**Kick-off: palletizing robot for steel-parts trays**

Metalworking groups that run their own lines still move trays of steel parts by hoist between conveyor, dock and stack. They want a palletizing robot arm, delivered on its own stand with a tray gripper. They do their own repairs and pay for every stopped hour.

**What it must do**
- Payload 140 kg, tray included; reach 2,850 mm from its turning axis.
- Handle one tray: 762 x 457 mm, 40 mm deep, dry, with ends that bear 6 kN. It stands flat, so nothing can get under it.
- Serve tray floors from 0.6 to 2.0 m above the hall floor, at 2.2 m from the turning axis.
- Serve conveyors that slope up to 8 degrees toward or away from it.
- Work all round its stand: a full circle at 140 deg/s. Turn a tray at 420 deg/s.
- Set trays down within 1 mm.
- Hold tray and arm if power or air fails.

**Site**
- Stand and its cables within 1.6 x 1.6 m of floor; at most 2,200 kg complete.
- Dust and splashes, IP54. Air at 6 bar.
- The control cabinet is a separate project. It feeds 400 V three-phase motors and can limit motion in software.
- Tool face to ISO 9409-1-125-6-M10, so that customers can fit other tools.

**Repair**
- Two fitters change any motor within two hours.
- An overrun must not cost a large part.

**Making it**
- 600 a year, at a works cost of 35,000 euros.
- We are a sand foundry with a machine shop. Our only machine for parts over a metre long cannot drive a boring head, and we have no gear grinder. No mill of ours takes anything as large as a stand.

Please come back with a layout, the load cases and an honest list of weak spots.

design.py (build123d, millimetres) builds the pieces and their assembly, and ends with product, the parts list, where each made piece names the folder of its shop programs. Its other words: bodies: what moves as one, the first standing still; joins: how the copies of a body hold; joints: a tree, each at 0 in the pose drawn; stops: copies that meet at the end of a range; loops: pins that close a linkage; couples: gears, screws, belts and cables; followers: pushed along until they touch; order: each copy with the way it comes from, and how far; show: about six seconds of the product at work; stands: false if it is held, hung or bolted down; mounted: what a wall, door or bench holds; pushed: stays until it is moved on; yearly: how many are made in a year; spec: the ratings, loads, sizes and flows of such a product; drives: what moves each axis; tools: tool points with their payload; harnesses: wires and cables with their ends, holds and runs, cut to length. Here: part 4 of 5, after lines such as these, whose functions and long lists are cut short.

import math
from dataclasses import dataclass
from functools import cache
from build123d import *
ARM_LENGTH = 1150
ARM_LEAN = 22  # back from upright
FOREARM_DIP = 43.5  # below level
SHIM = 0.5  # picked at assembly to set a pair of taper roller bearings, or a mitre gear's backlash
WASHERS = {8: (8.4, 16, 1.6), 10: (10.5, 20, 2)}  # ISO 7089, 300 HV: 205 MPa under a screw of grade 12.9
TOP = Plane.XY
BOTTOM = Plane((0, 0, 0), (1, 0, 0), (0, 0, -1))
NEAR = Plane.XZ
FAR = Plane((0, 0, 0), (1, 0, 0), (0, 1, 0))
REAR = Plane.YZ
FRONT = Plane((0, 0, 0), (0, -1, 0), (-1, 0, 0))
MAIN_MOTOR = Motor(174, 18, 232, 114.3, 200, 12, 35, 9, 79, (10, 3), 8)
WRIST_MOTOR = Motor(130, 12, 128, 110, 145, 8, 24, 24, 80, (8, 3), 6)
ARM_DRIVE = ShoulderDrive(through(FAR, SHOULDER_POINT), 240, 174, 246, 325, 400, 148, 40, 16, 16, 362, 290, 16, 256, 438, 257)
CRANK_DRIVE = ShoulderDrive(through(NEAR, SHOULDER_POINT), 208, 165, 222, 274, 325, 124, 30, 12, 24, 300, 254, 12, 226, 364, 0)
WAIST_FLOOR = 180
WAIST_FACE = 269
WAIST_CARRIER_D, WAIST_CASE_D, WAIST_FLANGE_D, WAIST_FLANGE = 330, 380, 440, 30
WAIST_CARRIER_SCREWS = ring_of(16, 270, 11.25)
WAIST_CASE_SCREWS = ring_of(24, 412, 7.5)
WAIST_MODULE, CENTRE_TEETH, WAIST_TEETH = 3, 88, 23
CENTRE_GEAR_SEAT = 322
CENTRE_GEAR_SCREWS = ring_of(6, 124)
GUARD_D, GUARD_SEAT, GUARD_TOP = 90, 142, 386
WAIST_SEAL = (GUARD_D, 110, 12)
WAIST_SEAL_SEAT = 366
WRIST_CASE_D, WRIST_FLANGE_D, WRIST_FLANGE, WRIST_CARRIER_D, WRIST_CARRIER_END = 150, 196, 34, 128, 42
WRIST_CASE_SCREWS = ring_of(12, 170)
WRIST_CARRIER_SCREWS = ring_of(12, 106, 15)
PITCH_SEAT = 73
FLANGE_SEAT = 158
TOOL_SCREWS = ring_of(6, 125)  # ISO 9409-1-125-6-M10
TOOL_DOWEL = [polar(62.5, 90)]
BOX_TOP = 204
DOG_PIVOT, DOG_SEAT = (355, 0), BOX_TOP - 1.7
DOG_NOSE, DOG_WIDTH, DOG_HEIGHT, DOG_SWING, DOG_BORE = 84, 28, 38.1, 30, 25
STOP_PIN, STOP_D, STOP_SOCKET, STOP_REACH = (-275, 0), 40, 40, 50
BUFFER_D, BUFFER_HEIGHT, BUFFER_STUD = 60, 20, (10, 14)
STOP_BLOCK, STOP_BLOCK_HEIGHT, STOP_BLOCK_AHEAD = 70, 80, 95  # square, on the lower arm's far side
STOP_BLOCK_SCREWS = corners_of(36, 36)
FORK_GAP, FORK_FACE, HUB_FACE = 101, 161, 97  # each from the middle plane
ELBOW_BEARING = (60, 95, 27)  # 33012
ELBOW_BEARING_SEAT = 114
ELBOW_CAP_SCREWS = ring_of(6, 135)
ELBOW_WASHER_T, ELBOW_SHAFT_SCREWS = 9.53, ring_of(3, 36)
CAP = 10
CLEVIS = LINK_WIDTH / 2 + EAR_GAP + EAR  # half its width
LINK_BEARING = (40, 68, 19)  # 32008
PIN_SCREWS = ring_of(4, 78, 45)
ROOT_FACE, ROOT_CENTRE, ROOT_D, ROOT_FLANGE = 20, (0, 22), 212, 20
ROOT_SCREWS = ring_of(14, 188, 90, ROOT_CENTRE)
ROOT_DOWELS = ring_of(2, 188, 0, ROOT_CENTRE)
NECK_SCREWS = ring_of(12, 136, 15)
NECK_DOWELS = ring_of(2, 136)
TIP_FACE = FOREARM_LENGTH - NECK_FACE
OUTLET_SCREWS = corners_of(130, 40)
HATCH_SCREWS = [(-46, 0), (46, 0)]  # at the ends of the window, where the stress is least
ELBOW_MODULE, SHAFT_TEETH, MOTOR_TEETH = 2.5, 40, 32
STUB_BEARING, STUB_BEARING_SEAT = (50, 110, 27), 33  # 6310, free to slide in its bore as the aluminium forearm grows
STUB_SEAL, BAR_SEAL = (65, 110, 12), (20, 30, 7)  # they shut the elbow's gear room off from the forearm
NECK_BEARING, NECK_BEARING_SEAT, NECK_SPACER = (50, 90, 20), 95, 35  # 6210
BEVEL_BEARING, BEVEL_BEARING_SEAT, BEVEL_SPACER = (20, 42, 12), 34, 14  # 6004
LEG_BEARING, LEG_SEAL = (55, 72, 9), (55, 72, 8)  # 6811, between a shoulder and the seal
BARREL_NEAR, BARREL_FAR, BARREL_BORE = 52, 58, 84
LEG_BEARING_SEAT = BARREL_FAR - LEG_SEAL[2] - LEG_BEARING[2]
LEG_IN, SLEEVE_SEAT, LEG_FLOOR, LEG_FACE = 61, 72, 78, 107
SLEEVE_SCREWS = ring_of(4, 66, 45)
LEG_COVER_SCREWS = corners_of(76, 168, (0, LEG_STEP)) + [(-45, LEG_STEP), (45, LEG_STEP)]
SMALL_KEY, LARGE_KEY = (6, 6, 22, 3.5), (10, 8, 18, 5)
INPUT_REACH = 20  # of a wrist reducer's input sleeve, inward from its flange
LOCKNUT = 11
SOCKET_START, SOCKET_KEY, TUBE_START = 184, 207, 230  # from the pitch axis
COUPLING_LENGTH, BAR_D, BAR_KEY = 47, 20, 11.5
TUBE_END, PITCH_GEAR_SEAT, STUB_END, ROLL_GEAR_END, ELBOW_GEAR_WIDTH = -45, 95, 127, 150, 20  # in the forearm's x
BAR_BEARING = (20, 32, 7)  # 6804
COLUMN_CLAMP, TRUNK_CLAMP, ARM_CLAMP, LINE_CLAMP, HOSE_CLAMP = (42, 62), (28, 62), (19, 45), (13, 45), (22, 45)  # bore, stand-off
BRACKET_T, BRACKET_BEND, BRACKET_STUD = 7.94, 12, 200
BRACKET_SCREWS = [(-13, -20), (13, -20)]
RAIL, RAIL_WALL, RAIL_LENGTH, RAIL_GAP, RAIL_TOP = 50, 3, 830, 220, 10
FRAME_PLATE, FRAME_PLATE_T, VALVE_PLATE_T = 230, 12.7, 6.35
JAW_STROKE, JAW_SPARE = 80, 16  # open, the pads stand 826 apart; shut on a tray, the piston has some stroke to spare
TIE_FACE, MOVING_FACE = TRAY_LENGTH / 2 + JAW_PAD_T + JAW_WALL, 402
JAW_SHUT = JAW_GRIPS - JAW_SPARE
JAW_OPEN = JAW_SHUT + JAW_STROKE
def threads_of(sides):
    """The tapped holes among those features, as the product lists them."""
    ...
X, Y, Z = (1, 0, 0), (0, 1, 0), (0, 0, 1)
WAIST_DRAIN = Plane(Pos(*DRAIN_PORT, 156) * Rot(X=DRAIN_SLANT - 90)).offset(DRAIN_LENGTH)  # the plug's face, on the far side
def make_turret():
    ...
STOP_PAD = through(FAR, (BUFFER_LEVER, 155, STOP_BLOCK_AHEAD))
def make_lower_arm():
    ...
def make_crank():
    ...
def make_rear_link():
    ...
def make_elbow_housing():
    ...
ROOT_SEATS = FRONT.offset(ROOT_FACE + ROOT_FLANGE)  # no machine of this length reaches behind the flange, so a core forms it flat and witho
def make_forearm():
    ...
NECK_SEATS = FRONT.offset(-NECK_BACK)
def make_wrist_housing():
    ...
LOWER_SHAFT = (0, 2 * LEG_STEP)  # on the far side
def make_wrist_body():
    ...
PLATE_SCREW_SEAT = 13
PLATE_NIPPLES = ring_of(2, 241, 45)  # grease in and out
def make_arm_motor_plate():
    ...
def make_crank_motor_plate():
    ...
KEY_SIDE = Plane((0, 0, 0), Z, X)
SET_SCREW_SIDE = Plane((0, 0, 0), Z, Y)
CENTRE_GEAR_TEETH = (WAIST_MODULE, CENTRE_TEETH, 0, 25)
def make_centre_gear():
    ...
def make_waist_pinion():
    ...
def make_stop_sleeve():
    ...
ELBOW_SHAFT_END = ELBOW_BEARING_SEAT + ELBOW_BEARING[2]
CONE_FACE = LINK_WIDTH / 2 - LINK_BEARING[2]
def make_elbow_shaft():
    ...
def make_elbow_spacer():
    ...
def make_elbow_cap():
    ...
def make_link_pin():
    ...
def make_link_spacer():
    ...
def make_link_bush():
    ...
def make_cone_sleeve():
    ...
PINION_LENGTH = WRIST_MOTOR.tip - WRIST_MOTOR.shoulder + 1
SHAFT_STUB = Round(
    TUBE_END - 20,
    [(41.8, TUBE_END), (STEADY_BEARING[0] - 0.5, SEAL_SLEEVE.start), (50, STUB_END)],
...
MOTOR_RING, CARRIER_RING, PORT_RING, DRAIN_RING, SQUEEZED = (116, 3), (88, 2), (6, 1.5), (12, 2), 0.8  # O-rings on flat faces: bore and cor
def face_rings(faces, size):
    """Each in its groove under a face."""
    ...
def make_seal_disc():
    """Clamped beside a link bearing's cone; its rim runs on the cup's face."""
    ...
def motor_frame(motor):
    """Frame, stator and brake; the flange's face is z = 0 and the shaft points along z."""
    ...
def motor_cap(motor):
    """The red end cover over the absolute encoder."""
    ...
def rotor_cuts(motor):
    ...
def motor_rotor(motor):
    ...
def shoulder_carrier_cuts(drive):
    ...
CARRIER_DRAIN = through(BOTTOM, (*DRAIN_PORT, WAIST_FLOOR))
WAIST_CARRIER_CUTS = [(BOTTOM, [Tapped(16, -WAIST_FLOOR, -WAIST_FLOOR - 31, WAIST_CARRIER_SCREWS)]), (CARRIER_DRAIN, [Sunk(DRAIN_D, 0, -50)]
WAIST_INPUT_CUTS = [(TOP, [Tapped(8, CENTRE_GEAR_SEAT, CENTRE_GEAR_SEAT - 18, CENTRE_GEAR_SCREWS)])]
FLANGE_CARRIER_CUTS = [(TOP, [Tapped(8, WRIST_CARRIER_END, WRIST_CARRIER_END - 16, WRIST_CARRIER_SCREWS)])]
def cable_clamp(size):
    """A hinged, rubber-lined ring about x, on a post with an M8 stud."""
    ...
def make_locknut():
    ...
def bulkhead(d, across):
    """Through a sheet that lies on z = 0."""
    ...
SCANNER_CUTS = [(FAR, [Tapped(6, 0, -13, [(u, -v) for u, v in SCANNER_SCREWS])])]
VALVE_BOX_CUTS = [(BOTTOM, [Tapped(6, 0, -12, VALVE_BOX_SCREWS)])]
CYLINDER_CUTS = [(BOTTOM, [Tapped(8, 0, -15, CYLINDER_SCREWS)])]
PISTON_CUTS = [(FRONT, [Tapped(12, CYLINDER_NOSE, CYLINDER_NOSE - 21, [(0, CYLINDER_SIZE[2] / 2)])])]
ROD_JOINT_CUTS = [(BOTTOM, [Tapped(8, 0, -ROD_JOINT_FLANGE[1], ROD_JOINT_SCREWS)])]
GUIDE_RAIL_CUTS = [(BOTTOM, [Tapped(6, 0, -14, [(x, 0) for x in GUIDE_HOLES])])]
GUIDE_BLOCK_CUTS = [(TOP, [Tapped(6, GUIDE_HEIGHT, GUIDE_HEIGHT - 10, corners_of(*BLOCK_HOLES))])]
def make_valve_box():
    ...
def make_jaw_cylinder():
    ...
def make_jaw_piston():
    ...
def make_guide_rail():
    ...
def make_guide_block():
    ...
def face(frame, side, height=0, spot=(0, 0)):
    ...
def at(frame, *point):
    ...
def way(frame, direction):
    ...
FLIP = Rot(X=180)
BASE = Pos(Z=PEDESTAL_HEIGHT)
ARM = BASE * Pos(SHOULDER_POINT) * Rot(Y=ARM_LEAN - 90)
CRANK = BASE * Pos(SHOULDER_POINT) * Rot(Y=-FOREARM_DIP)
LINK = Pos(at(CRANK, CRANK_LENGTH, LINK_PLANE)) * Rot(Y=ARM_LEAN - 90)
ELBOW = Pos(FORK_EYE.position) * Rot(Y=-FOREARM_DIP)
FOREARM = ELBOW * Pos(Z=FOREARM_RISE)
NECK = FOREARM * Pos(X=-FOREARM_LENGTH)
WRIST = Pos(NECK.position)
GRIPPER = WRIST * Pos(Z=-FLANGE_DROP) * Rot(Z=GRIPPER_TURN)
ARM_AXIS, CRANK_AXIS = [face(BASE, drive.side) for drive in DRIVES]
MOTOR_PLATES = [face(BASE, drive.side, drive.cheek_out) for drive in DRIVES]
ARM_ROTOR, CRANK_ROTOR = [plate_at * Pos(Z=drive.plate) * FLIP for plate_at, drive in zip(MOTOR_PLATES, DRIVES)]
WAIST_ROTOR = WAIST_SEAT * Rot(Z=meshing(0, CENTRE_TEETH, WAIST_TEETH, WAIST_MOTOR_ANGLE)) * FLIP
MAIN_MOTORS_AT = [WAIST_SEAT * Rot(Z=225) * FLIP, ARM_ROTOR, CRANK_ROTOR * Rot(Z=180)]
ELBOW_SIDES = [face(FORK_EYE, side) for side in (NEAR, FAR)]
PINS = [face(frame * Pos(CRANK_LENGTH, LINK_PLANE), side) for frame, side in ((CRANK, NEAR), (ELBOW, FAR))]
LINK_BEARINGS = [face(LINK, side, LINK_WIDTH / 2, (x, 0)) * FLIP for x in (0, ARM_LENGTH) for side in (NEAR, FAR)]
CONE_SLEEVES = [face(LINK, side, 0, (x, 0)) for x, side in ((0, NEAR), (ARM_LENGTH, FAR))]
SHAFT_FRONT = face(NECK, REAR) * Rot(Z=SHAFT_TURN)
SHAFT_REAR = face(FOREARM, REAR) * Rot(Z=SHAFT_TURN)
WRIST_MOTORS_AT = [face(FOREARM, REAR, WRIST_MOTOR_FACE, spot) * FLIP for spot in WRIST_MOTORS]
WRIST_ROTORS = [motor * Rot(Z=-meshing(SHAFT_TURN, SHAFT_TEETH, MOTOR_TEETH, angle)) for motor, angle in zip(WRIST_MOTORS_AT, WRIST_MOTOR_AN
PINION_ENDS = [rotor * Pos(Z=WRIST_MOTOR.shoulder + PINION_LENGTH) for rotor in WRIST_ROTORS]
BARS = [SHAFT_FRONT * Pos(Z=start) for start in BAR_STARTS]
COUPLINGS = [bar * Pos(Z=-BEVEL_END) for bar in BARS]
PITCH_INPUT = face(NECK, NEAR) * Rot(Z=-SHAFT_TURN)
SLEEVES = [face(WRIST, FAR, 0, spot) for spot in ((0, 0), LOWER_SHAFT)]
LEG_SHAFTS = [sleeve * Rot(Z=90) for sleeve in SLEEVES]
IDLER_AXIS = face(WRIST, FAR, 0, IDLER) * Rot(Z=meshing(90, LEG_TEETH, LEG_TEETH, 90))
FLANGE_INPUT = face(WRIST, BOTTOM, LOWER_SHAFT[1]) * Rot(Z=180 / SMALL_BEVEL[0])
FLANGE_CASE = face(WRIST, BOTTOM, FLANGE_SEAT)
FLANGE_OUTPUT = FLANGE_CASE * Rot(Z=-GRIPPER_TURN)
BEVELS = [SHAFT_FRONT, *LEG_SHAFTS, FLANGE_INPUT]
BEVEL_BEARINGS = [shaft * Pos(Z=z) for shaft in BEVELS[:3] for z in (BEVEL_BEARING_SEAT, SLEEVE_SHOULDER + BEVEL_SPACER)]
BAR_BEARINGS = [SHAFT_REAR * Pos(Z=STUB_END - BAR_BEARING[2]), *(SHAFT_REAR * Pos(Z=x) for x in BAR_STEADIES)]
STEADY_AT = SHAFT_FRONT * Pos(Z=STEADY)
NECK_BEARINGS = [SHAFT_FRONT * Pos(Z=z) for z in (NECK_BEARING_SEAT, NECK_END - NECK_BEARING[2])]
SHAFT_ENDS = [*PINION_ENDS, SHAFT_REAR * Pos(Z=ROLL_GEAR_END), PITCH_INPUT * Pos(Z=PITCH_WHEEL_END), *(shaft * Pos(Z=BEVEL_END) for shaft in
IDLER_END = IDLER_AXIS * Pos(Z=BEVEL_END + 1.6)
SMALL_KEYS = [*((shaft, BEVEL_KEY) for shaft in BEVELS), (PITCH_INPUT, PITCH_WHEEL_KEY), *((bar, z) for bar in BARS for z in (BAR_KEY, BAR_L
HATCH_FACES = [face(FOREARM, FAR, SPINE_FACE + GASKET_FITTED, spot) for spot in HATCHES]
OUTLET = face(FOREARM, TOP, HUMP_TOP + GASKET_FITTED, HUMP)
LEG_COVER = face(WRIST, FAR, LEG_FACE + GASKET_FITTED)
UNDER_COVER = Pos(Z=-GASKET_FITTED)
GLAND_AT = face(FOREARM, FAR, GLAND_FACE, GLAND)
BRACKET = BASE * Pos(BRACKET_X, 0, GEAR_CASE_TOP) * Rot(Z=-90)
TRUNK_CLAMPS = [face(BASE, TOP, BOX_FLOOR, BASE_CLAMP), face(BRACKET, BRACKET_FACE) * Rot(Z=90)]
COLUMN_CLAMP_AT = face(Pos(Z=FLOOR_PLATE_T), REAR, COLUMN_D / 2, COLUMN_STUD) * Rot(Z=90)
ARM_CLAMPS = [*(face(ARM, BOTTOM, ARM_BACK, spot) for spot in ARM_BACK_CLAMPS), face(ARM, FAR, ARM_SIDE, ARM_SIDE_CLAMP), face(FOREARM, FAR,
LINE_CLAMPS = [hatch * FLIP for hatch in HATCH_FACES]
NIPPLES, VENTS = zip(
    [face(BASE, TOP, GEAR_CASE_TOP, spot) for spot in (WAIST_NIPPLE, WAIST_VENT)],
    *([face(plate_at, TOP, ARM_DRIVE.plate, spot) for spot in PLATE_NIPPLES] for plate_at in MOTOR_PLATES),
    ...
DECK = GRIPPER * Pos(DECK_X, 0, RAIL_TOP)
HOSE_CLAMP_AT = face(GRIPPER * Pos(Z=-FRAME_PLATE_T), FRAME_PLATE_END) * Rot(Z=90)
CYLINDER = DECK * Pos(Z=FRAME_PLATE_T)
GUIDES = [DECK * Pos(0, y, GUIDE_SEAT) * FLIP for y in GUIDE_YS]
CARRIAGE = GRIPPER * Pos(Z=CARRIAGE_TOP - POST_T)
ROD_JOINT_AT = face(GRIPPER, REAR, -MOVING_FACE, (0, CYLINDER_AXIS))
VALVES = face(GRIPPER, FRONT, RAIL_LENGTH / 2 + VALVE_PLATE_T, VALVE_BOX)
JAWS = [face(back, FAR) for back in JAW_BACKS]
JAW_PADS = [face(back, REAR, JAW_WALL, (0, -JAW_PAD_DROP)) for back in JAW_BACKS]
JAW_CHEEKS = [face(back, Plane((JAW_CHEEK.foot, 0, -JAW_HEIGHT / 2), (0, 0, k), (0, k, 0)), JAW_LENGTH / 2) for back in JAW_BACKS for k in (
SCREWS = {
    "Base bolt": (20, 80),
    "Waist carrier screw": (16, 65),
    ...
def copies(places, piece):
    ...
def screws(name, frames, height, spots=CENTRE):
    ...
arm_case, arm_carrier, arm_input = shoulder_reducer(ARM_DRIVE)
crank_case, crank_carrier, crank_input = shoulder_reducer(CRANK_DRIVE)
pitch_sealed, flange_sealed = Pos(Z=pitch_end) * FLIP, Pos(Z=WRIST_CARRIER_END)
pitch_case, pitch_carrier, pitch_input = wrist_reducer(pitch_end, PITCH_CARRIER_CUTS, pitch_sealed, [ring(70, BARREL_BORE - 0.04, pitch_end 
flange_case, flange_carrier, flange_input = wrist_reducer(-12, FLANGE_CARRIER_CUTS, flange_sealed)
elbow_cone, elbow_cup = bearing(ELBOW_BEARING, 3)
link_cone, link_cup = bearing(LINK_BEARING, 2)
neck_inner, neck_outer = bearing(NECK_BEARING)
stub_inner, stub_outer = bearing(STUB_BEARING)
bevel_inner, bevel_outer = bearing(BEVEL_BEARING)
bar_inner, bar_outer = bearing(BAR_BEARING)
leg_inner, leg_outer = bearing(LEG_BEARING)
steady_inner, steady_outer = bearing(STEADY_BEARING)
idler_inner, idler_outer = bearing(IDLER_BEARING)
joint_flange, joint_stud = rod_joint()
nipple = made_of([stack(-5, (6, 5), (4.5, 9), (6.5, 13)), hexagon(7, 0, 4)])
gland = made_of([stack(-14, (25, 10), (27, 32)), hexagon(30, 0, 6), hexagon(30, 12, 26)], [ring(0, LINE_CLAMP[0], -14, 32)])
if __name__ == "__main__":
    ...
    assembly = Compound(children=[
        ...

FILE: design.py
        BASE * Pos(Z=WAIST_FACE + 8) * o_ring(WAIST_CASE_D),  # Waist O-ring-1
        *face_rings([face(BASE, CARRIER_DRAIN)], DRAIN_RING),  # Drain O-ring
        face(BASE, WAIST_DRAIN) * made_of([stack(-10, (12, 0))], [hexagon(6, -5, 0)]),  # Drain plug-1
        *copies([BASE * Pos(Z=WAIST_SEAL_SEAT), BASE * Pos(Z=WAIST_FLOOR + WAIST_SEAL[2]) * FLIP], lip_seal(*WAIST_SEAL)),  # Waist seal
        *screws("Waist carrier screw", [face(BASE, BOTTOM)], -GUARD_SEAT, WAIST_CARRIER_SCREWS),  # Waist carrier screw
        *screws("Waist case screw", [face(BASE, BOTTOM)], WAIST_FLANGE - WAIST_FACE, WAIST_CASE_SCREWS),  # Waist case screw
        BASE * Pos(Z=CENTRE_GEAR_SEAT) * make_centre_gear(),  # Centre gear-1
        *screws("Centre gear screw", [BASE], CENTRE_GEAR_SEAT + CENTRE_GEAR_TEETH[3], CENTRE_GEAR_SCREWS),  # Centre gear screw
        BASE * make_turret(),  # Turret-1
        face(BASE, BOTTOM, -WAIST_FACE, STOP_PIN) * make_stop_sleeve(),  # Stop sleeve-1
        *screws("Stop screw", [face(BASE, BOTTOM, -WAIST_FACE, STOP_PIN)], STOP_REACH),  # Stop screw
        *copies(MAIN_MOTORS_AT, motor_frame(MAIN_MOTOR)),  # Main motor
        *copies(MAIN_MOTORS_AT, motor_cap(MAIN_MOTOR)),  # Main encoder
        *face_rings([*MAIN_MOTORS_AT, *WRIST_MOTORS_AT, *MOTOR_PLATES], MOTOR_RING),  # Motor O-ring
        *face_rings([plate_at * Pos(*spot) for plate_at in MOTOR_PLATES for spot in PLATE_NIPPLES], PORT_RING),  # Port O-ring
        *copies([WAIST_ROTOR, ARM_ROTOR, CRANK_ROTOR], motor_rotor(MAIN_MOTOR)),  # Main rotor
        *screws("Main motor screw", [motor * FLIP for motor in MAIN_MOTORS_AT], MAIN_MOTOR.flange, MAIN_MOTOR.screws()),  # Main motor screw
        WAIST_ROTOR * Pos(Z=MAIN_MOTOR.shoulder) * make_waist_pinion(),  # Waist pinion-1
        WAIST_ROTOR * Pos(Z=MAIN_MOTOR.tip + 1) * make_pinion_washer(),  # Pinion washer-1
        *screws("Pinion screw", [WAIST_ROTOR], MAIN_MOTOR.tip + 1 + SHEET),  # Pinion screw

        ARM * make_lower_arm(),  # Lower arm-1
        face(ARM, STOP_PAD, STOP_BLOCK_HEIGHT / 2) * make_stop_block(),  # Stop block-1
        *screws("Stop block screw", [face(ARM, STOP_PAD)], STOP_BLOCK_HEIGHT, STOP_BLOCK_SCREWS),  # Stop block screw
        face(ARM, FAR) * arm_case,  # Arm reducer case-1
        ARM_AXIS * arm_carrier,  # Arm reducer carrier-1
        ARM_AXIS * arm_input,  # Arm reducer input-1
        ARM_AXIS * Pos(Z=ARM_DRIVE.seat - 8) * o_ring(ARM_DRIVE.case_d),  # Arm O-ring-1
        *screws("Arm screw", [face(ARM, FAR)], ARM_DRIVE.seat + ARM_DRIVE.flange, ARM_DRIVE.case_screws),  # Arm screw
        MOTOR_PLATES[0] * make_arm_motor_plate(),  # Arm motor plate-1
        *screws("Arm carrier screw", MOTOR_PLATES[:1], ARM_DRIVE.plate, ARM_DRIVE.carrier_screws),  # Arm carrier screw
        CRANK * make_crank(),  # Crank-1
        face(CRANK, NEAR) * crank_case,  # Crank reducer case-1
        CRANK_AXIS * crank_carrier,  # Crank reducer carrier-1
        CRANK_AXIS * crank_input,  # Crank reducer input-1
        CRANK_AXIS * Pos(Z=CRANK_DRIVE.seat - 8) * o_ring(CRANK_DRIVE.case_d),  # Crank O-ring-1
        *screws("Crank screw", [face(CRANK, NEAR)], CRANK_DRIVE.seat + CRANK_DRIVE.flange, CRANK_DRIVE.case_screws),  # Crank screw
        MOTOR_PLATES[1] * make_crank_motor_plate(),  # Crank motor plate-1
        *screws("Crank carrier screw", MOTOR_PLATES[1:], CRANK_DRIVE.plate, CRANK_DRIVE.carrier_screws),  # Crank carrier screw
        *screws("Motor plate screw", MOTOR_PLATES[:1], PLATE_SCREW_SEAT, ARM_DRIVE.plate_screws),  # Motor plate screw
        *screws("Motor plate screw", MOTOR_PLATES[1:], PLATE_SCREW_SEAT, CRANK_DRIVE.plate_screws),  # Motor plate screw

        FOREARM * make_elbow_housing(),  # Elbow housing-1
        ELBOW_SIDES[0] * make_elbow_shaft(),  # Elbow shaft-1
        *copies(ELBOW_SIDES, make_elbow_spacer()),  # Elbow spacer
        *copies([side * Pos(Z=ELBOW_BEARING_SEAT - 1) * FLIP for side in ELBOW_SIDES], lip_seal(75, ELBOW_BEARING[1], 9)),  # Elbow seal
        *copies([side * Pos(Z=ELBOW_BEARING_SEAT) for side in ELBOW_SIDES], elbow_cone),  # Elbow bearing cone
        *copies([side * Pos(Z=ELBOW_BEARING_SEAT) for side in ELBOW_SIDES], elbow_cup),  # Elbow bearing cup
        *copies([side * Pos(Z=ELBOW_SHAFT_END) for side in ELBOW_SIDES], make_elbow_washer()),  # Elbow washer
        *screws("Elbow shaft screw", ELBOW_SIDES, ELBOW_SHAFT_END + ELBOW_WASHER_T, ELBOW_SHAFT_SCREWS),  # Elbow shaft screw
        *copies([side * Pos(Z=ELBOW_SHAFT_END) for side in ELBOW_SIDES], ring(75, ELBOW_BEARING[1] - 0.2, 0, SHIM)),  # Elbow shim
        *copies(ELBOW_SIDES, make_elbow_cap()),  # Elbow cap
        *screws("Cap screw", ELBOW_SIDES, FORK_FACE + CAP - 6.5, ELBOW_CAP_SCREWS),  # Cap screw
        LINK * make_rear_link(),  # Rear link-1
        *copies(LINK_BEARINGS, link_cone),  # Link bearing cone
        *copies(LINK_BEARINGS, link_cup),  # Link bearing cup
        *copies(LINK_BEARINGS, make_seal_disc()),  # Seal disc
        *copies(CONE_SLEEVES, make_cone_sleeve()),  # Cone sleeve
        *copies([sleeve * Pos(Z=-CONE_FACE) for sleeve in CONE_SLEEVES], ring(LINK_BEARING[0] + 0.2, 50, 0, SHIM)),  # Link shim
        *copies(PINS, make_link_pin()),  # Link pin
        *copies([face(LINK, side, 0, (x, 0)) for x in (0, ARM_LENGTH) for side in (NEAR, FAR)], make_link_spacer()),  # Link spacer
        *copies([pin * FLIP for pin in PINS], make_link_bush()),  # Link bush
        *screws("Cap screw", PINS, CLEVIS + CAP - 6.5, PIN_SCREWS),  # Cap screw
        *screws("Link pin screw", [pin * FLIP for pin in PINS], CLEVIS - 9),  # Link pin screw

        FOREARM * make_forearm(),  # Forearm-1
        *copies([face(FOREARM, ROOT_SEATS, 0, spot) for spot in ROOT_SCREWS], washer(10)),  # Root washer
        *screws("Root screw", [face(FOREARM, ROOT_SEATS)], WASHERS[10][2], ROOT_SCREWS),  # Root screw
        *copies([face(FOREARM, FRONT, height - 12, spot) for height, spots in ((ROOT_FACE, ROOT_DOWELS), (TIP_FACE, NECK_DOWELS)) for spot in spots], dowel(8, 24)),  # Dowel
        *copies(HATCH_FACES, make_hatch_cover()),  # Hatch cover
        *copies([hatch * UNDER_COVER for hatch in HATCH_FACES], make_hatch_gasket()),  # Hatch gasket
        *screws("Hatch screw", HATCH_FACES, HATCH_T, HATCH_SCREWS),  # Hatch screw
        OUTLET * UNDER_COVER * make_outlet_gasket(),  # Outlet gasket-1
        OUTLET * make_outlet_plate(),  # Outlet plate-1
        *screws("Cover screw", [OUTLET], SHEET, OUTLET_SCREWS),  # Cover screw
        OUTLET * Pos(*SIGNAL_OUTLET) * bulkhead(16, 19),  # Tool socket-1
        GLAND_AT * gland,  # Gland-1
        *copies(WRIST_MOTORS_AT, motor_frame(WRIST_MOTOR)),  # Wrist motor
        *copies(WRIST_MOTORS_AT, motor_cap(WRIST_MOTOR)),  # Wrist encoder
        *copies(WRIST_ROTORS, motor_rotor(WRIST_MOTOR)),  # Wrist rotor
        *screws("Wrist motor screw", [motor * FLIP for motor in WRIST_MOTORS_AT], WRIST_MOTOR.flange, WRIST_MOTOR.screws()),  # Wrist motor screw
        *copies([PINION_ENDS[0] * FLIP, PINION_ENDS[1] * Pos(Z=-PINION_LENGTH)], make_wrist_pinion()),  # Wrist pinion
        SHAFT_REAR * Pos(Z=PITCH_GEAR_SEAT) * make_pitch_gear(),  # Pitch gear-1
        SHAFT_REAR * Pos(Z=ROLL_GEAR_END - ELBOW_GEAR_WIDTH) * make_roll_gear(),  # Roll gear-1
        SHAFT_REAR * make_shaft_stub(),  # Shaft stub-1
        SHAFT_REAR * make_seal_sleeve(),  # Seal sleeve-1
        face(FOREARM, FRONT, ROOT_FACE - STUB_SEAL[2]) * lip_seal(*STUB_SEAL),  # Stub seal-1
        BAR_BEARINGS[0] * FLIP * lip_seal(*BAR_SEAL),  # Bar seal-1
        SHAFT_REAR * Pos(Z=STUB_BEARING_SEAT) * stub_inner,  # Stub bearing inner-1
        SHAFT_REAR * Pos(Z=STUB_BEARING_SEAT) * stub_outer,  # Stub bearing outer-1
        *copies(BAR_BEARINGS, bar_inner),  # Bar bearing inner
        *copies(BAR_BEARINGS, bar_outer),  # Bar bearing outer
        *copies(BAR_BEARINGS[1:], cushion_ring(BAR_BEARING, SHAFT_TUBE[0] - 2 * SHAFT_TUBE[1])),  # Cushion ring
        STEADY_AT * make_steady_collar(),  # Steady collar-1
        STEADY_AT * steady_inner,  # Steady bearing inner-1
        STEADY_AT * steady_outer,  # Steady bearing outer-1
        SHAFT_FRONT * Pos(Z=TUBE_START) * make_shaft_tube(),  # Shaft tube-1
        SHAFT_FRONT * make_shaft_socket(),  # Shaft socket-1
        SHAFT_FRONT * make_pitch_pinion(),  # Pitch pinion-1
        *copies(BARS, make_roll_shaft()),  # Roll shaft
        *copies(COUPLINGS, make_coupling()),  # Coupling
        *copies([face(coupling, SET_SCREW_SIDE, BAR_D / 2 + 6, spot) for coupling in COUPLINGS for spot in COUPLING_SCREWS], make_set_screw()),  # Set screw
        face(SHAFT_FRONT, SET_SCREW_SIDE, 45 / 2 + 6, (SOCKET_KEY, 0)) * make_set_screw(),  # Set screw-5
        *copies([NECK_BEARINGS[1] * FLIP, SHAFT_REAR * Pos(Z=PITCH_GEAR_SEAT) * FLIP], make_large_spacer()),  # Large spacer
        *copies([SHAFT_FRONT * Pos(Z=NECK_END), SHAFT_REAR * Pos(Z=PITCH_GEAR_SEAT + ELBOW_GEAR_WIDTH)], make_locknut()),  # Locknut
        *copies([face(shaft, side, seat.floor, seat.at[0]) for shaft, [(side, [seat])] in ((SHAFT_FRONT, PITCH_PINION_CUTS), (SHAFT_REAR, SHAFT_STUB_CUTS))], parallel_key(LARGE_KEY)),  # Large key
        *copies([face(shaft, KEY_SIDE, BAR_D / 2 - SMALL_KEY[3], (z, 0)) for shaft, z in SMALL_KEYS], parallel_key(SMALL_KEY)),  # Small key
        *copies(SHAFT_ENDS, make_shaft_washer()),  # Shaft washer
        IDLER_END * ring(6.4, 18, -1.6, 0),  # Idler washer-1
        *screws("Shaft screw", [*(end * Pos(Z=SHEET) for end in SHAFT_ENDS), IDLER_END], 0),  # Shaft screw

        NECK * make_wrist_housing(),  # Wrist housing-1
        *copies([face(NECK, NECK_SEATS, 0, spot) for spot in NECK_SCREWS], washer(8)),  # Neck washer
        *screws("Neck screw", [face(NECK, NECK_SEATS)], WASHERS[8][2], NECK_SCREWS),  # Neck screw
        NECK_BEARINGS[0] * ring(NECK_BEARING[0] + 0.2, 62, -SHIM, 0),  # Pinion shim-1
        *copies(NECK_BEARINGS, neck_inner),  # Neck bearing inner
        *copies(NECK_BEARINGS, neck_outer),  # Neck bearing outer
        SHAFT_FRONT * make_steady_housing(),  # Steady housing-1
        PITCH_INPUT * make_pitch_wheel(),  # Pitch wheel-1
        PITCH_INPUT * Pos(Z=PITCH_SEAT) * pitch_input,  # Pitch reducer input-1
        face(NECK, NEAR, PITCH_SEAT) * pitch_carrier,  # Pitch reducer carrier-1
        face(WRIST, NEAR, PITCH_SEAT) * pitch_case,  # Pitch reducer case-1
        *screws("Pitch carrier screw", [face(NECK, NEAR, PITCH_SEAT)], WRIST_CARRIER_END - 8.5, WRIST_CARRIER_SCREWS),  # Pitch carrier screw
        face(WRIST, NEAR, PITCH_SEAT) * make_pitch_cover(),  # Pitch cover-1

        *copies([face(WRIST, NEAR, PITCH_SEAT, spot) for spot in WRIST_CASE_SCREWS], ring(*COVER_WASHER[:2], COVER_WASHER_SEAT, COVER_SCREW_SEAT)),  # Pitch cover washer
        *screws("Pitch cover screw", [face(WRIST, NEAR, PITCH_SEAT)], COVER_SCREW_SEAT, WRIST_CASE_SCREWS),  # Pitch cover screw
        *copies([face(WRIST, NEAR, PITCH_SEAT - 5), face(WRIST, NEAR, PITCH_SEAT + WRIST_FLANGE + 2.5), FLANGE_CASE * Pos(Z=-5)], o_ring(WRIST_CASE_D)),  # Wrist O-ring
        *face_rings([face(NECK, NEAR, PITCH_SEAT) * pitch_sealed, FLANGE_OUTPUT * flange_sealed], CARRIER_RING),  # Carrier O-ring
        WRIST * make_wrist_body(),  # Wrist body-1
        SLEEVES[0] * Pos(Z=LEG_BEARING_SEAT) * leg_inner,  # Leg bearing inner-1
        SLEEVES[0] * Pos(Z=LEG_BEARING_SEAT) * leg_outer,  # Leg bearing outer-1
        SLEEVES[0] * Pos(Z=BARREL_FAR - LEG_SEAL[2]) * lip_seal(*LEG_SEAL),  # Leg seal-1
        *copies(SLEEVES, make_bearing_sleeve()),  # Bearing sleeve
        *screws("Sleeve screw", SLEEVES, LEG_FLOOR, SLEEVE_SCREWS),  # Sleeve screw
        *copies(BEVELS, make_bevel_shaft()),  # Bevel shaft
        *copies([*(shaft * Pos(Z=BEVEL_BEARING_SEAT) for shaft in BEVELS), PITCH_INPUT * Pos(Z=PITCH_SEAT - INPUT_REACH)], ring(BAR_D + 0.2, 28, -SHIM, 0)),  # Bevel shim
        *copies(BEVEL_BEARINGS, bevel_inner),  # Bevel bearing inner
        *copies(BEVEL_BEARINGS, bevel_outer),  # Bevel bearing outer
        *copies([shaft * Pos(Z=SLEEVE_SHOULDER) for shaft in BEVELS[:3]], make_small_spacer()),  # Small spacer
        *copies(LEG_SHAFTS, make_leg_gear()),  # Leg gear
        IDLER_AXIS * make_idler_pin(),  # Idler pin-1
        IDLER_AXIS * make_idler_gear(),  # Idler gear-1
        IDLER_AXIS * Pos(Z=IDLER_SEAT) * idler_inner,  # Idler bearing inner-1
        IDLER_AXIS * Pos(Z=IDLER_SEAT) * idler_outer,  # Idler bearing outer-1
        LEG_COVER * UNDER_COVER * make_leg_gasket(),  # Leg gasket-1
        LEG_COVER * make_leg_cover(),  # Leg cover-1
        *screws("Cover screw", [LEG_COVER], COVER_T, LEG_COVER_SCREWS),  # Cover screw
        FLANGE_CASE * flange_case,  # Flange reducer case-1
        FLANGE_OUTPUT * flange_carrier,  # Flange reducer carrier-1
        FLANGE_INPUT * Pos(Z=FLANGE_SEAT - LOWER_SHAFT[1]) * flange_input,  # Flange reducer input-1
        *screws("Flange case screw", [FLANGE_CASE], WRIST_FLANGE, WRIST_CASE_SCREWS),  # Flange case screw
        FLANGE_OUTPUT * make_tool_flange(),  # Tool flange-1
        *screws("Flange carrier screw", [FLANGE_OUTPUT], TOOL_FACE - 8.5, WRIST_CARRIER_SCREWS),  # Flange carrier screw

        BRACKET * make_clamp_bracket(),  # Clamp bracket-1
        *screws("Bracket screw", [BRACKET], BRACKET_T, BRACKET_SCREWS),  # Bracket screw
        *copies(TRUNK_CLAMPS, cable_clamp(TRUNK_CLAMP)),  # Trunk clamp
        *copies(ARM_CLAMPS, cable_clamp(ARM_CLAMP)),  # Arm clamp
        COLUMN_CLAMP_AT * cable_clamp(COLUMN_CLAMP),  # Column clamp-1
        HOSE_CLAMP_AT * cable_clamp(HOSE_CLAMP),  # Hose clamp-1
        *copies(LINE_CLAMPS, cable_clamp(LINE_CLAMP)),  # Line clamp
        *copies(NIPPLES, nipple),  # Grease nipple
        *copies(VENTS, make_set_screw()),  # Grease plug

        face(FLANGE_OUTPUT, TOP, TOOL_FACE - 10, TOOL_DOWEL[0]) * dowel(10, 20),  # Tool dowel-1
        GRIPPER * Pos(Z=-FRAME_PLATE_T) * make_frame_plate(),  # Frame plate-1
        *screws("Tool screw", [face(GRIPPER, BOTTOM)], FRAME_PLATE_T, TOOL_SCREWS),  # Tool screw
        *copies([GRIPPER * Pos(0, k * (RAIL_GAP + RAIL) / 2, RAIL_TOP - RAIL / 2) for k in (-1, 1)], make_frame_rail()),  # Frame rail
        GRIPPER * Pos(TIE_FACE - RAIL / 2, 0, RAIL_TOP - RAIL / 2) * Rot(Z=90) * make_frame_tie(),  # Frame tie-1
        face(GRIPPER, REAR, TIE_FACE) * make_fixed_post(),  # Fixed post-1
        DECK * make_cylinder_deck(),  # Cylinder deck-1
        CYLINDER * make_jaw_cylinder(),  # Jaw cylinder-1
        CYLINDER * make_jaw_piston(),  # Jaw piston-1
        *screws("Cylinder screw", [DECK * FLIP], 0, CYLINDER_SCREWS),  # Cylinder screw
        *copies(GUIDES, make_guide_rail()),  # Guide rail
        *copies([guide * Pos(X=BLOCK_X - DECK_X) for guide in GUIDES], make_guide_block()),  # Guide block
        *screws("Guide screw", [CYLINDER], 0, GUIDE_SCREWS),  # Guide screw
        CARRIAGE * make_carriage_plate(),  # Carriage plate-1
        *screws("Block screw", [CARRIAGE * FLIP], 0, BLOCK_SCREWS),  # Block screw
        face(GRIPPER, FRONT, MOVING_FACE) * make_moving_post(),  # Moving post-1
        *copies([face(CARRIAGE, FAR, y - JAW_GUSSET_T / 2, (-MOVING_FACE, 0)) for y in JAW_GUSSET_YS], make_jaw_gusset()),  # Jaw gusset
        ROD_JOINT_AT * joint_flange,  # Rod joint flange-1
        ROD_JOINT_AT * joint_stud,  # Rod joint stud-1
        *screws("Rod screw", [face(GRIPPER, FRONT)], MOVING_FACE + POST_T, POST_SCREWS),  # Rod screw
        *copies(JAWS, make_jaw()),  # Jaw
        *copies(JAW_CHEEKS, make_jaw_cheek()),  # Jaw cheek
        *copies(JAW_PADS, make_jaw_pad()),  # Jaw pad
        VALVES * Pos(Z=-VALVE_PLATE_T) * make_valve_plate(),  # Valve plate-1
        VALVES * make_valve_box(),  # Valve box-1
        *screws("Bracket screw", [VALVES * FLIP], VALVE_PLATE_T, VALVE_BOX_SCREWS),  # Bracket screw
    ])


# ================================================================ product
def each(name, first, last=None):
    """Copies 1 to first, or first to last."""
    return [f"{name}-{k}" for k in (range(first, last + 1) if last else range(1, first + 1))]


def made(material, finish, *names):
    return {name: {"folder": name.lower().replace(" ", "_"), "material": material, "finish": finish} for name in names}


def bought(what, material, finish, grams, threads=None):
    return {"bought": what, "material": material, "finish": finish, "grams": grams, **({"threads": threads} if threads else {})}


def reducer(name, what, grams, carrier_cuts=(), input_cuts=()):
    parts = zip(("case", "carrier", "input"), (BLACK_STEEL, "steel", "steel"), grams, ((), carrier_cuts, input_cuts))
    return {f"{name} reducer {part}": bought(what, "steel", finish, mass, threads_of(cuts)) for part, finish, mass, cuts in parts}


def rings(name, what, grams, parts=("inner", "outer")):
    return {f"{name} bearing {part}": bought(what, "bearing steel 100Cr6", "steel", round(grams * share)) for part, share in zip(parts, (0.4, 0.6))}


YELLOW, GREY, GREEN_GREY, BLACK, BLACK_STEEL, RED = "#e6c60e paint", "#4a4d52 paint", "#47504e paint", "#17181a paint", "blackened steel", "#c8233c plastic"
MAIN_SERVO = "AC servo motor 400 V 5 kW, 32 N m continuous at standstill and 24 at 2000 rpm, 75 N m peak, 4000 rpm, with 24 V 42 N m spring brake, thermal protector, shaft seal and absolute encoder"
WRIST_SERVO = "AC servo motor 400 V 2 kW, 12 N m continuous at standstill and 9.5 at 2000 rpm, 30 N m peak, 5000 rpm, with 24 V 12 N m spring brake, thermal protector, shaft seal and absolute encoder"
AIR_CYLINDER = f"compact pneumatic cylinder, bore {CYLINDER_BORE}, stroke {JAW_STROKE}, 6 bar"
FLOATING_JOINT = "floating joint for a piston rod, M12 stud and square flange, 1.5 of radial float, 4 kN"
LINEAR_GUIDE = "linear guide: profile rail 25 x 200, tapped from below, with one long ball block, 800 N m static in pitch"
SAFETY_SCANNER = "safety laser scanner 24 V 10 W"
POWER_PAIR, SIGNAL_PAIR = "modular heavy-duty connector pair 24 B with latch and gasket, 500 V, 12 contacts 40 A, 20 contacts 16 A and a leading earth contact on its frame", "heavy-duty connector pair 10 B with latch and gasket, 42 signal contacts 10 A"
CLAMPS = {"Column": COLUMN_CLAMP, "Trunk": TRUNK_CLAMP, "Arm": ARM_CLAMP, "Line": LINE_CLAMP, "Hose": HOSE_CLAMP}
RATIOS = {"waist": 35.6, "shoulder": 201, "crank": 171, "pitch": 89, "flange": 41}  # of the reducers alone

PIECES = {
    **made("mild steel S235", GREEN_GREY, "Floor plate", "Column", "Top plate", "Gusset"),
    **made("cast iron", GREY, "Base"),
    **made("mild steel S235", GREY, "Connector panel", "Base cover"),
    **made("galvanised steel DX51D", "zinc steel", "Foot shim"),
    **made("ductile iron", YELLOW, "Turret", "Lower arm", "Crank", "Rear link", "Elbow housing", "Wrist body"),
    **made("cast iron", YELLOW, "Arm motor plate", "Crank motor plate"),
    **made("aluminium A356", YELLOW, "Forearm", "Wrist housing"),
    **made("aluminium 6061-T6", YELLOW, "Pitch cover", "Leg cover", "Hatch cover"),
    **made("mild steel S235", YELLOW, "Outlet plate"),
    **made("case-hardening steel 16MnCr5", "steel", "Centre gear", "Waist pinion", "Wrist pinion", "Pitch gear", "Roll gear", "Leg gear", "Idler gear", "Pitch pinion", "Pitch wheel", "Bevel shaft"),
    **made("alloy steel 42CrMo4", "steel", "Elbow shaft", "Idler pin", "Cone sleeve", "Link bush", "Coupling"),
    **made("alloy steel 42CrMo4", BLACK_STEEL, "Link pin"),
    **made("steel C45", BLACK_STEEL, "Elbow cap", "Tool flange"),
    **made("steel C45", "steel", "Roll shaft", "Guard tube", "Seal sleeve", "Steady collar", "Bearing sleeve", "Elbow spacer", "Link spacer", "Large spacer", "Small spacer", "Steady housing"),
    **made("structural steel S355", "steel", "Shaft tube", "Shaft stub", "Shaft socket"),
    **made("structural steel S355", BLACK_STEEL, "Stop dog", "Stop sleeve", "Stop block", "Shaft washer", "Pinion washer", "Elbow washer"),
    **made("structural steel S355", BLACK, "Jaw cheek"),
    **made("mild steel S235", "zinc steel", "Clamp bracket", "Scanner bracket"),
    **made("mild steel S235", BLACK, "Frame plate", "Frame rail", "Frame tie", "Cylinder deck", "Valve plate", "Fixed post", "Carriage plate", "Moving post", "Jaw gusset", "Jaw"),
    **made("rubber NBR", "black rubber", "Panel gasket", "Hatch gasket", "Outlet gasket", "Leg gasket", "Jaw pad"),
    "Main motor": bought(MAIN_SERVO, "steel", BLACK, 17000),
    "Main rotor": bought(MAIN_SERVO, "steel", "steel", 6200, threads_of(rotor_cuts(MAIN_MOTOR))),
    "Main encoder": bought(MAIN_SERVO, "PBT-GF30", RED, 800),
    "Wrist motor": bought(WRIST_SERVO, "steel", BLACK, 7000),
    "Wrist rotor": bought(WRIST_SERVO, "steel", "steel", 2500, threads_of(rotor_cuts(WRIST_MOTOR))),
    "Wrist encoder": bought(WRIST_SERVO, "PBT-GF30", RED, 500),
    **reducer("Waist", "hollow cycloidal reducer 35.6:1, 3100 N m, with main bearings and lip seal", (36000, 41000, 3000), WAIST_CARRIER_CUTS, WAIST_INPUT_CUTS),
    **reducer("Arm", "cycloidal reducer 201:1, 7000 N m, with main bearings and lip seal", (33000, 60000, 1700), shoulder_carrier_cuts(ARM_DRIVE)),
    **reducer("Crank", "cycloidal reducer 171:1, 4900 N m, with main bearings and lip seal", (17000, 39000, 1600), shoulder_carrier_cuts(CRANK_DRIVE)),
    **reducer("Pitch", "cycloidal reducer 89:1, 780 N m, with main bearings and lip seal", (4500, 4400, 400)),
    **reducer("Flange", "cycloidal reducer 41:1, 780 N m, with main bearings and lip seal", (4500, 4100, 400), FLANGE_CARRIER_CUTS),
    **rings("Elbow", "taper roller bearing 33012, 60 x 95 x 27", 710, ("cone", "cup")),
    **rings("Link", "taper roller bearing 32008, 40 x 68 x 19", 280, ("cone", "cup")),
    **rings("Neck", "ball bearing 6210-2RS, 50 x 90 x 20", 460),
    **rings("Stub", "ball bearing 6310-2RS, 50 x 110 x 27", 1080),
    **rings("Leg", "ball bearing 6811-2RS, 55 x 72 x 9", 85),
    **rings("Steady", "ball bearing 6811-2RS, 55 x 72 x 9", 85),
    **rings("Idler", "double-row ball bearing 3201, 12 x 32 x 16", 55),
    **rings("Bevel", "ball bearing 6004-2RS, 20 x 42 x 12", 70),
    **rings("Bar", "ball bearing 6804-2RS, 20 x 32 x 7", 18),
    "Waist seal": bought("radial lip seal 90 x 110 x 12", "rubber NBR", "black rubber", 70),
    "Elbow seal": bought("radial lip seal 75 x 95 x 9", "rubber NBR", "black rubber", 45),
    "Stub seal": bought("radial lip seal 65 x 110 x 12", "rubber FKM", "black rubber", 120),
    "Bar seal": bought("radial lip seal 20 x 30 x 7", "rubber FKM", "black rubber", 6),
    "Leg seal": bought("radial lip seal 55 x 72 x 8", "rubber NBR", "black rubber", 25),
    **{f"{name} O-ring": {"bought": f"ORING {d - 5}x{CORD}", "material": "rubber NBR"} for name, d in (("Waist", WAIST_CASE_D), ("Arm", ARM_DRIVE.case_d), ("Crank", CRANK_DRIVE.case_d), ("Wrist", WRIST_CASE_D))},
    **{f"{name} O-ring": {"bought": f"ORING {bore}x{cord}", "material": "rubber NBR"} for name, (bore, cord) in (("Motor", MOTOR_RING), ("Carrier", CARRIER_RING), ("Port", PORT_RING), ("Drain", DRAIN_RING))},
    "Well seal": bought("self-adhesive closed-cell EPDM foam strip 15 x 13, 1210 long, squeezed to 9.6", "foam", "black rubber", 35),
    "Seal disc": bought("Nilos ring 32008 XAV", "steel", "zinc steel", 6),
    "Elbow shim": bought("shim washer DIN 988 75 x 95, 0.1 to 1 thick", "steel", "steel", 10),
    "Link shim": bought("shim washer DIN 988 40 x 50, 0.1 to 1 thick", "steel", "steel", 3),
    "Pinion shim": bought("shim washer DIN 988 50 x 62, 0.1 to 1 thick", "steel", "steel", 4),
    "Bevel shim": bought("shim washer DIN 988 20 x 28, 0.1 to 1 thick", "steel", "steel", 1),
    **{name: {"bought": f"ISO4762 M{d}x{length}", "finish": "zinc steel" if name.startswith("Earth") else BLACK_STEEL} for name, (d, length) in SCREWS.items()},
    "Set screw": {"bought": "ISO4026 M6x6"},
    "Base washer": {"bought": "ISO7089 M20"},
    "Root washer": {"bought": "ISO7089 M10"},
    "Neck washer": {"bought": "ISO7089 M8"},
    "Pitch cover washer": bought("washer ISO 7092 M8, 300 HV", "steel", BLACK_STEEL, 1.5),
    "Eyebolt": bought("lifting eyebolt DIN 580 M20, 1200 kg", "steel", "zinc steel", 450, thread(20, 0, -30)),
    "Idler washer": bought("washer ISO 7093 M6", "steel", "zinc steel", 3),
    "Earth lock washer": bought("serrated lock washer DIN 6798 A 8.4", "steel", "zinc steel", 0.8),
    "Earth bar": bought("brass earth bar with six screw terminals for 1.5 to 16 mm2", "brass", "brass", 80),
    "Cushion ring": bought("rubber bearing cushion ring 32 x 42 x 10", "rubber NBR", "black rubber", 5),
    "Dowel": {"bought": "ISO2338 8x24"},
    "Tool dowel": {"bought": "ISO2338 10x20"},
    "Small key": bought("parallel key DIN 6885 B 6 x 6 x 22", "steel C45", "steel", 6),
    "Large key": bought("parallel key DIN 6885 A 10 x 8 x 18", "steel C45", "steel", 10),
    "Locknut": bought("shaft nut KM10, M50 x 1.5", "steel", "steel", 140, thread(50, 0, LOCKNUT, False)),
    "Dog screw": bought("shoulder screw ISO 7379 25 x 40, M20", "steel", BLACK_STEEL, 330, thread(20, 0, -27)),
    "Dog pin": bought("hardened dowel pin ISO 8734 25 m6 x 60", "bearing steel 100Cr6", "steel", 228),
    "Locating pin": bought("hardened dowel pin ISO 8734 20 m6 x 60", "bearing steel 100Cr6", "steel", 146),
    "Anchor": bought("chemical anchor M24 with nut and washer", "steel", "zinc steel", 400),
    "Buffer": bought("urethane stop buffer 60 x 20, 95 Shore A, on an M10 stud", "TPU", "black rubber", 110, thread(BUFFER_STUD[0], 0, -BUFFER_STUD[1])),
    "Grease nipple": bought("grease nipple DIN 71412 A M6", "steel", "zinc steel", 4, thread(6, 0, -5)),
    "Grease plug": bought("taper screw plug M6 with hexagon socket", "steel", "zinc steel", 1, thread(6, 0, -6)),
    "Drain plug": bought("taper screw plug M12 with hexagon socket", "steel", "zinc steel", 7, thread(12, 0, -10)),
    **{f"{name} clamp": bought(f"hinged rubber-lined cable clamp {size[0]} on an M8 stud", "steel", "zinc steel", 3 * size[0], thread(8, 1, -9)) for name, size in CLAMPS.items()},
    "Gland": bought("cable gland M25 x 1.5 with a two-hole insert", "PA6", "black plastic", 25, thread(25, 0, -14)),
    "Air union": bought("push-in bulkhead union for 8 mm hose", "brass", "nickel", 35, thread(16, SHEET, -14, pitch=1.5)),
    "Tool socket": bought("M12 8-pin panel socket 30 V 2 A", "brass", "nickel", 20, thread(16, SHEET, -14, pitch=1.5)),
    "Bulkhead nut": bought("bulkhead nut M16 x 1.5", "brass", "nickel", 5, thread(16, -5, 0, False, 1.5)),
    "Power socket": bought(POWER_PAIR, "aluminium A380", "grey paint", 420),
    "Power plug": bought(POWER_PAIR, "aluminium A380", "grey paint", 560),
    "Signal socket": bought(SIGNAL_PAIR, "aluminium A380", "grey paint", 200),
    "Signal plug": bought(SIGNAL_PAIR, "aluminium A380", "grey paint", 300),
    "Battery box": bought("encoder back-up battery box 6 V, four C cells under a screwed lid", "ABS", "black plastic", 380),
    "Scanner": bought(SAFETY_SCANNER, "aluminium A380", YELLOW, 2600),
    "Scanner mount": bought(SAFETY_SCANNER, "aluminium A380", BLACK, 490, threads_of(SCANNER_CUTS)),
    "Scanner display": bought(SAFETY_SCANNER, "PC", "black plastic", 4),
    "Scanner cap": bought(SAFETY_SCANNER, "PA6", "black plastic", 3),
    "Scanner window": bought(SAFETY_SCANNER, "PC", "black plastic", 100),
    "Jaw cylinder": bought(AIR_CYLINDER, "aluminium 6063-T6", "aluminium", 1750, threads_of(CYLINDER_CUTS)),
    "Jaw piston": bought(AIR_CYLINDER, "steel", "steel", 750, threads_of(PISTON_CUTS)),
    "Rod joint flange": bought(FLOATING_JOINT, "steel", "zinc steel", 400, threads_of(ROD_JOINT_CUTS)),
    "Rod joint stud": bought(FLOATING_JOINT, "steel", "zinc steel", 90, thread(12, ROD_JOINT, ROD_JOINT + 16)),
    "Guide rail": bought(LINEAR_GUIDE, "bearing steel 100Cr6", "steel", 640, threads_of(GUIDE_RAIL_CUTS)),
    "Guide block": bought(LINEAR_GUIDE, "bearing steel 100Cr6", "steel", 690, threads_of(GUIDE_BLOCK_CUTS)),
    "Valve box": bought("5/2 double solenoid valve 24 V 2 W with pressure switch, silenced exhaust throttles and pilot check valves that keep the jaw shut without air, in an enclosure", "aluminium A380", "#a9a9b0 paint", 2400, threads_of(VALVE_BOX_CUTS)),
}
PIECES["Shaft stub"]["threads"], PIECES["Pitch pinion"]["threads"] = SHAFT_STUB.threads, PITCH_PINION.threads

BODIES = {
    "ground": ["Floor plate-1"],
    "dog": ["Stop dog-1"],
    "turret": [
        "Turret-1", "Waist reducer case-1", "Waist O-ring-1", "Waist seal-1", *each("Waist case screw", 24), "Stop sleeve-1", "Stop screw-1", *each("Buffer", 4),
        *each("Main motor", 3), *each("Main encoder", 3), *each("Main motor screw", 12), "Arm motor plate-1", "Crank motor plate-1", *each("Motor plate screw", 28),
        "Arm reducer carrier-1", "Crank reducer carrier-1", *each("Arm carrier screw", 16), *each("Crank carrier screw", 16),
        "Clamp bracket-1", *each("Bracket screw", 2), "Trunk clamp-2", *each("Grease nipple", 3), *each("Grease plug", 3), "Earth bar-1", *each("Earth bar screw", 2),
        *each("Motor O-ring", 3), *each("Motor O-ring", 6, 7), *each("Port O-ring", 4),
    ],
    "lower arm": [
        "Lower arm-1", "Arm reducer case-1", "Arm O-ring-1", *each("Arm screw", 16), *each("Arm clamp", 3), "Stop block-1", *each("Stop block screw", 4),
        *each("Elbow seal", 2), *each("Elbow bearing cup", 2), *each("Elbow shim", 2), *each("Elbow cap", 2), *each("Cap screw", 12),
    ],
    "crank": [
        "Crank-1", "Crank reducer case-1", "Crank O-ring-1", *each("Crank screw", 24), "Buffer-5", "Cone sleeve-1",
        "Link pin-1", "Link bush-1", *each("Link spacer", 2), "Link shim-1", *each("Seal disc", 2), "Link pin screw-1", *each("Link bearing cone", 2), *each("Cap screw", 13, 16),
    ],
    "rear link": ["Rear link-1", *each("Link bearing cup", 4)],
    "forearm": [
        "Elbow housing-1", "Elbow shaft-1", *each("Elbow spacer", 2), *each("Elbow bearing cone", 2), "Arm clamp-4", "Grease nipple-4", *each("Grease plug", 4, 5),
        *each("Elbow washer", 2), *each("Elbow shaft screw", 6), "Cone sleeve-2", "Stub seal-1", "Leg seal-1", "Steady bearing outer-1", *each("Root washer", 14), *each("Neck washer", 12),
        "Link pin-2", "Link bush-2", *each("Link spacer", 3, 4), "Link shim-2", *each("Seal disc", 3, 4), "Link pin screw-2", *each("Link bearing cone", 3, 4), *each("Cap screw", 17, 20),
        *each("Wrist motor", 2), *each("Wrist encoder", 2), *each("Wrist motor screw", 8), *each("Motor O-ring", 4, 5), "Stub bearing outer-1",
        "Forearm-1", *each("Root screw", 14), *each("Dowel", 4), *each("Hatch cover", 2), *each("Line clamp", 2), *each("Hatch gasket", 2), *each("Hatch screw", 4),
        "Outlet plate-1", "Outlet gasket-1", *each("Cover screw", 4), "Air union-2", "Tool socket-1", *each("Bulkhead nut", 2, 3), "Gland-1", "Carrier O-ring-1",
        "Wrist housing-1", *each("Neck screw", 12), *each("Neck bearing outer", 2), "Steady housing-1", "Leg bearing outer-1", "Pitch reducer carrier-1", *each("Pitch carrier screw", 12),
    ],
    "wrist": [
        "Wrist body-1", "Pitch reducer case-1", "Pitch cover-1", *each("Pitch cover washer", 12), *each("Pitch cover screw", 12), *each("Wrist O-ring", 3), *each("Grease nipple", 5, 7), "Grease plug-6",
        *each("Bearing sleeve", 2), *each("Sleeve screw", 8), *each("Bevel bearing outer", 3, 6), "Leg bearing inner-1",
        "Idler pin-1", "Idler bearing inner-1", "Idler washer-1", "Shaft screw-8", "Leg cover-1", "Leg gasket-1", *each("Cover screw", 5, 10), "Flange reducer case-1", *each("Flange case screw", 12),
    ],
    "tool": [
        "Tool flange-1", "Carrier O-ring-2", "Flange reducer carrier-1", *each("Flange carrier screw", 12), "Tool dowel-1", *each("Tool screw", 6), "Grease plug-7",
        "Frame plate-1", *each("Frame rail", 2), "Frame tie-1", "Cylinder deck-1", "Valve plate-1", "Valve box-1", "Jaw cylinder-1",
        "Fixed post-1", "Jaw-1", "Jaw pad-1", *each("Jaw cheek", 2), *each("Cylinder screw", 4), *each("Guide rail", 2), *each("Guide screw", 8), *each("Bracket screw", 3, 6), "Hose clamp-1",
    ],
    "jaw": [
        "Moving post-1", "Carriage plate-1", *each("Jaw gusset", 2), *each("Guide block", 2), *each("Block screw", 8), "Jaw-2", "Jaw pad-2", *each("Jaw cheek", 3, 4),
        "Jaw piston-1", "Rod joint flange-1", "Rod joint stud-1", *each("Rod screw", 4),
    ],
    "centre gear": ["Centre gear-1", "Waist reducer input-1", *each("Centre gear screw", 6)],
    "waist rotor": ["Main rotor-1", "Waist pinion-1", "Pinion washer-1", "Pinion screw-1"],
    "shoulder rotor": ["Main rotor-2", "Arm reducer input-1"],
    "crank rotor": ["Main rotor-3", "Crank reducer input-1"],
    "pitch rotor": ["Wrist rotor-1", "Wrist pinion-1", "Shaft washer-1", "Shaft screw-1"],
    "flange rotor": ["Wrist rotor-2", "Wrist pinion-2", "Shaft washer-2", "Shaft screw-2"],
    "pitch shaft": [
        "Pitch pinion-1", "Shaft socket-1", "Shaft tube-1", "Shaft stub-1", "Pitch gear-1", "Set screw-5", *each("Large key", 2), *each("Large spacer", 2), *each("Locknut", 2),
        *each("Neck bearing inner", 2), "Stub bearing inner-1", *each("Bevel bearing outer", 2), *each("Bar bearing outer", 4), *each("Cushion ring", 3),
        "Pinion shim-1", "Seal sleeve-1", "Bar seal-1", "Steady collar-1", "Steady bearing inner-1",
    ],
    "pitch input": ["Pitch wheel-1", "Bevel shim-5", "Pitch reducer input-1", "Small key-5", "Shaft washer-4", "Shaft screw-4"],
    "roll shaft": [
        "Bevel shaft-1", *each("Roll shaft", 2), *each("Coupling", 2), *each("Set screw", 4), "Roll gear-1", "Small key-1", *each("Small key", 6, 9), "Shaft washer-3", "Shaft screw-3",
        *each("Bevel bearing inner", 2), "Small spacer-1", *each("Bar bearing inner", 4), "Bevel shim-1",
    ],
    "upper leg shaft": ["Bevel shaft-2", "Bevel shim-2", "Leg gear-1", "Small key-2", *each("Bevel bearing inner", 3, 4), "Small spacer-2", "Shaft washer-5", "Shaft screw-5"],
    "idler": ["Idler gear-1", "Idler bearing outer-1"],
    "lower leg shaft": ["Bevel shaft-3", "Bevel shim-3", "Leg gear-2", "Small key-3", *each("Bevel bearing inner", 5, 6), "Small spacer-3", "Shaft washer-6", "Shaft screw-6"],
    "flange input": ["Bevel shaft-4", "Bevel shim-4", "Flange reducer input-1", "Small key-4", "Shaft washer-7", "Shaft screw-7"],
}


def joined(how, host, *guests):
    return [[guest, host, how] for guest in guests]

# Every screw, stud and shaft nut goes in with thread locker, which also seals the holes that open into a grease room; it is not listed
# The shaft tube is straightened and balanced after welding; no step says so
JOINS = [
    *joined("weld", "Column-1", "Floor plate-1", "Top plate-1", *each("Gusset", 4)),
    *joined("weld", "Floor plate-1", *each("Gusset", 4)),
    *joined("weld", "Shaft tube-1", "Shaft socket-1", "Shaft stub-1"),
    *joined("weld", "Frame rail-1", "Frame plate-1", "Frame tie-1", "Cylinder deck-1", "Valve plate-1"),
    *joined("weld", "Frame rail-2", "Frame plate-1", "Frame tie-1", "Cylinder deck-1"),
    *joined("weld", "Frame tie-1", "Fixed post-1"),
    *joined("weld", "Moving post-1", "Carriage plate-1", *each("Jaw gusset", 2)),
    *joined("weld", "Carriage plate-1", *each("Jaw gusset", 2)),
    *joined("weld", "Jaw-1", "Fixed post-1", *each("Jaw cheek", 2)),
    *joined("weld", "Jaw-2", "Moving post-1", *each("Jaw cheek", 3, 4)),
    *joined("press", "Top plate-1", *each("Locating pin", 3)),
    *joined("press", "Base-1", *each("Dog pin", 2)),
    *joined("press", "Waist reducer carrier-1", "Waist seal-2"),
    *joined("press", "Turret-1", "Waist seal-1"),
    *joined("press", "Lower arm-1", *each("Elbow seal", 2)),
    *joined("press", "Elbow shaft-1", *each("Elbow bearing cone", 2)),
    *joined("press", "Elbow housing-1", "Stub seal-1"),
    *joined("press", "Shaft stub-1", "Bar seal-1"),
    *joined("press", "Cone sleeve-1", *each("Link bearing cone", 2)),
    *joined("press", "Cone sleeve-2", *each("Link bearing cone", 3, 4)),
    *joined("press", "Rear link-1", *each("Link bearing cup", 4)),
    *joined("press", "Forearm-1", *each("Dowel", 4)),
    *joined("press", "Tool flange-1", "Tool dowel-1"),
    *joined("press", "Wrist body-1", "Idler pin-1"),
    *joined("press", "Idler gear-1", "Idler bearing outer-1"),
    *joined("press", "Wrist housing-1", "Leg bearing outer-1", "Leg seal-1"),
    *(join for k in (1, 2, 3) for join in joined("press", f"Cushion ring-{k}", f"Bar bearing outer-{k + 1}", "Shaft tube-1")),
    *joined("press", "Steady collar-1", "Steady bearing inner-1"),
    *joined("glue", "Base cover-1", "Well seal-1"),
    # Polychloroprene contact adhesive, on a face that is masked from the paint.
    *joined("glue", "Jaw-1", "Jaw pad-1"),
    *joined("glue", "Jaw-2", "Jaw pad-2"),
    # Retaining compound, where the fit alone may come out free.
    *joined("glue", "Roll shaft-1", "Bar bearing inner-2", *each("Coupling", 2)),
    *joined("glue", "Roll shaft-2", "Bar bearing inner-1", *each("Bar bearing inner", 3, 4), "Coupling-2"),
    *joined("glue", "Bevel shaft-1", "Coupling-1"),
    *joined("glue", "Shaft tube-1", "Steady collar-1"),
    *joined("glue", "Shaft stub-1", "Seal sleeve-1"),
    *joined("glue", "Wrist housing-1", "Leg bearing outer-1", "Steady housing-1"),
    *joined("glue", "Cone sleeve-1", *each("Link spacer", 2)),
    *joined("glue", "Cone sleeve-2", *each("Link spacer", 3, 4)),
    *joined("glue", "Top plate-1", *each("Locating pin", 3)),
    *joined("glue", "Base-1", *each("Dog pin", 2)),
    *joined("glue", "Rear link-1", *each("Link bearing cup", 4)),
]

UP, DOWN, NEARWARD, FARWARD = Vector(Z), -Vector(Z), -Vector(Y), Vector(Y)
BACK, TOPWARD = way(FOREARM, X), way(FOREARM, Z)  # along and across the forearm
SHOULDER_RANGE = [ARM_LEAN - 55, ARM_LEAN + 100]
CRANK_RANGE = [-12 - FOREARM_DIP, 100 - FOREARM_DIP]
PITCH_RANGE = [-CRANK_RANGE[1] - 10, 10 - CRANK_RANGE[0]]  # the controller keeps the flange within 10 degrees of plumb


def hinge(name, on, frame, axis=None, moves=None, **more):
    return {"name": name, "type": "hinge", "on": on, "moves": moves or name, "at": frame.position, "axis": axis or way(frame, Z), **more}


# The controller keeps the lower arm 24 to 123 degrees from the crank, which gives the reach of 2,850, and keeps the gripper and its hose off the pedestal and the forearm.
JOINTS = [
    hinge("waist", "ground", BASE, UP, "turret", range=[-180, 180]),
    hinge("shoulder", "turret", ARM, NEARWARD, "lower arm", range=SHOULDER_RANGE, after={"crank": -25}),
    hinge("crank", "turret", CRANK, NEARWARD, range=CRANK_RANGE, after={"shoulder": 56}),
    hinge("elbow", "lower arm", ELBOW, NEARWARD, "forearm"),
    hinge("link pin", "crank", LINK, NEARWARD, "rear link"),
    hinge("pitch", "forearm", WRIST, NEARWARD, "wrist", range=PITCH_RANGE),
    hinge("flange", "wrist", FLANGE_CASE, DOWN, "tool", range=[-360, 360]),
    {"name": "jaw", "type": "slide", "on": "tool", "moves": "jaw", "at": at(CYLINDER, 0, 0, CYLINDER_SIZE[2] / 2), "axis": -way(GRIPPER, X), "range": [JAW_SHUT, JAW_OPEN]},
    hinge("dog", "ground", face(BASE, TOP, BOX_TOP, DOG_PIVOT), range=[-DOG_SWING, DOG_SWING]),
    hinge("centre gear", "turret", BASE * Pos(Z=CENTRE_GEAR_SEAT)),
    hinge("waist rotor", "turret", WAIST_ROTOR),
    hinge("shoulder rotor", "turret", ARM_ROTOR, NEARWARD),
    hinge("crank rotor", "turret", CRANK_ROTOR, NEARWARD),
    hinge("pitch input", "wrist", PITCH_INPUT),
    hinge("pitch shaft", "forearm", SHAFT_FRONT),
    hinge("pitch rotor", "forearm", WRIST_ROTORS[0], BACK),
    hinge("flange input", "wrist", FLANGE_INPUT),
    hinge("lower leg shaft", "wrist", LEG_SHAFTS[1]),
    hinge("idler", "wrist", IDLER_AXIS),
    hinge("upper leg shaft", "wrist", LEG_SHAFTS[0]),
    hinge("roll shaft", "forearm", SHAFT_FRONT),
    hinge("flange rotor", "forearm", WRIST_ROTORS[1], BACK),
]


def couple(follows, drive, ratio, follower, driver, **more):
    return {"follows": follows, "drive": drive, "ratio": ratio, "between": [follower, driver], **more}


WAIST_STAGE, ELBOW_STAGE = CENTRE_TEETH / WAIST_TEETH, SHAFT_TEETH / MOTOR_TEETH
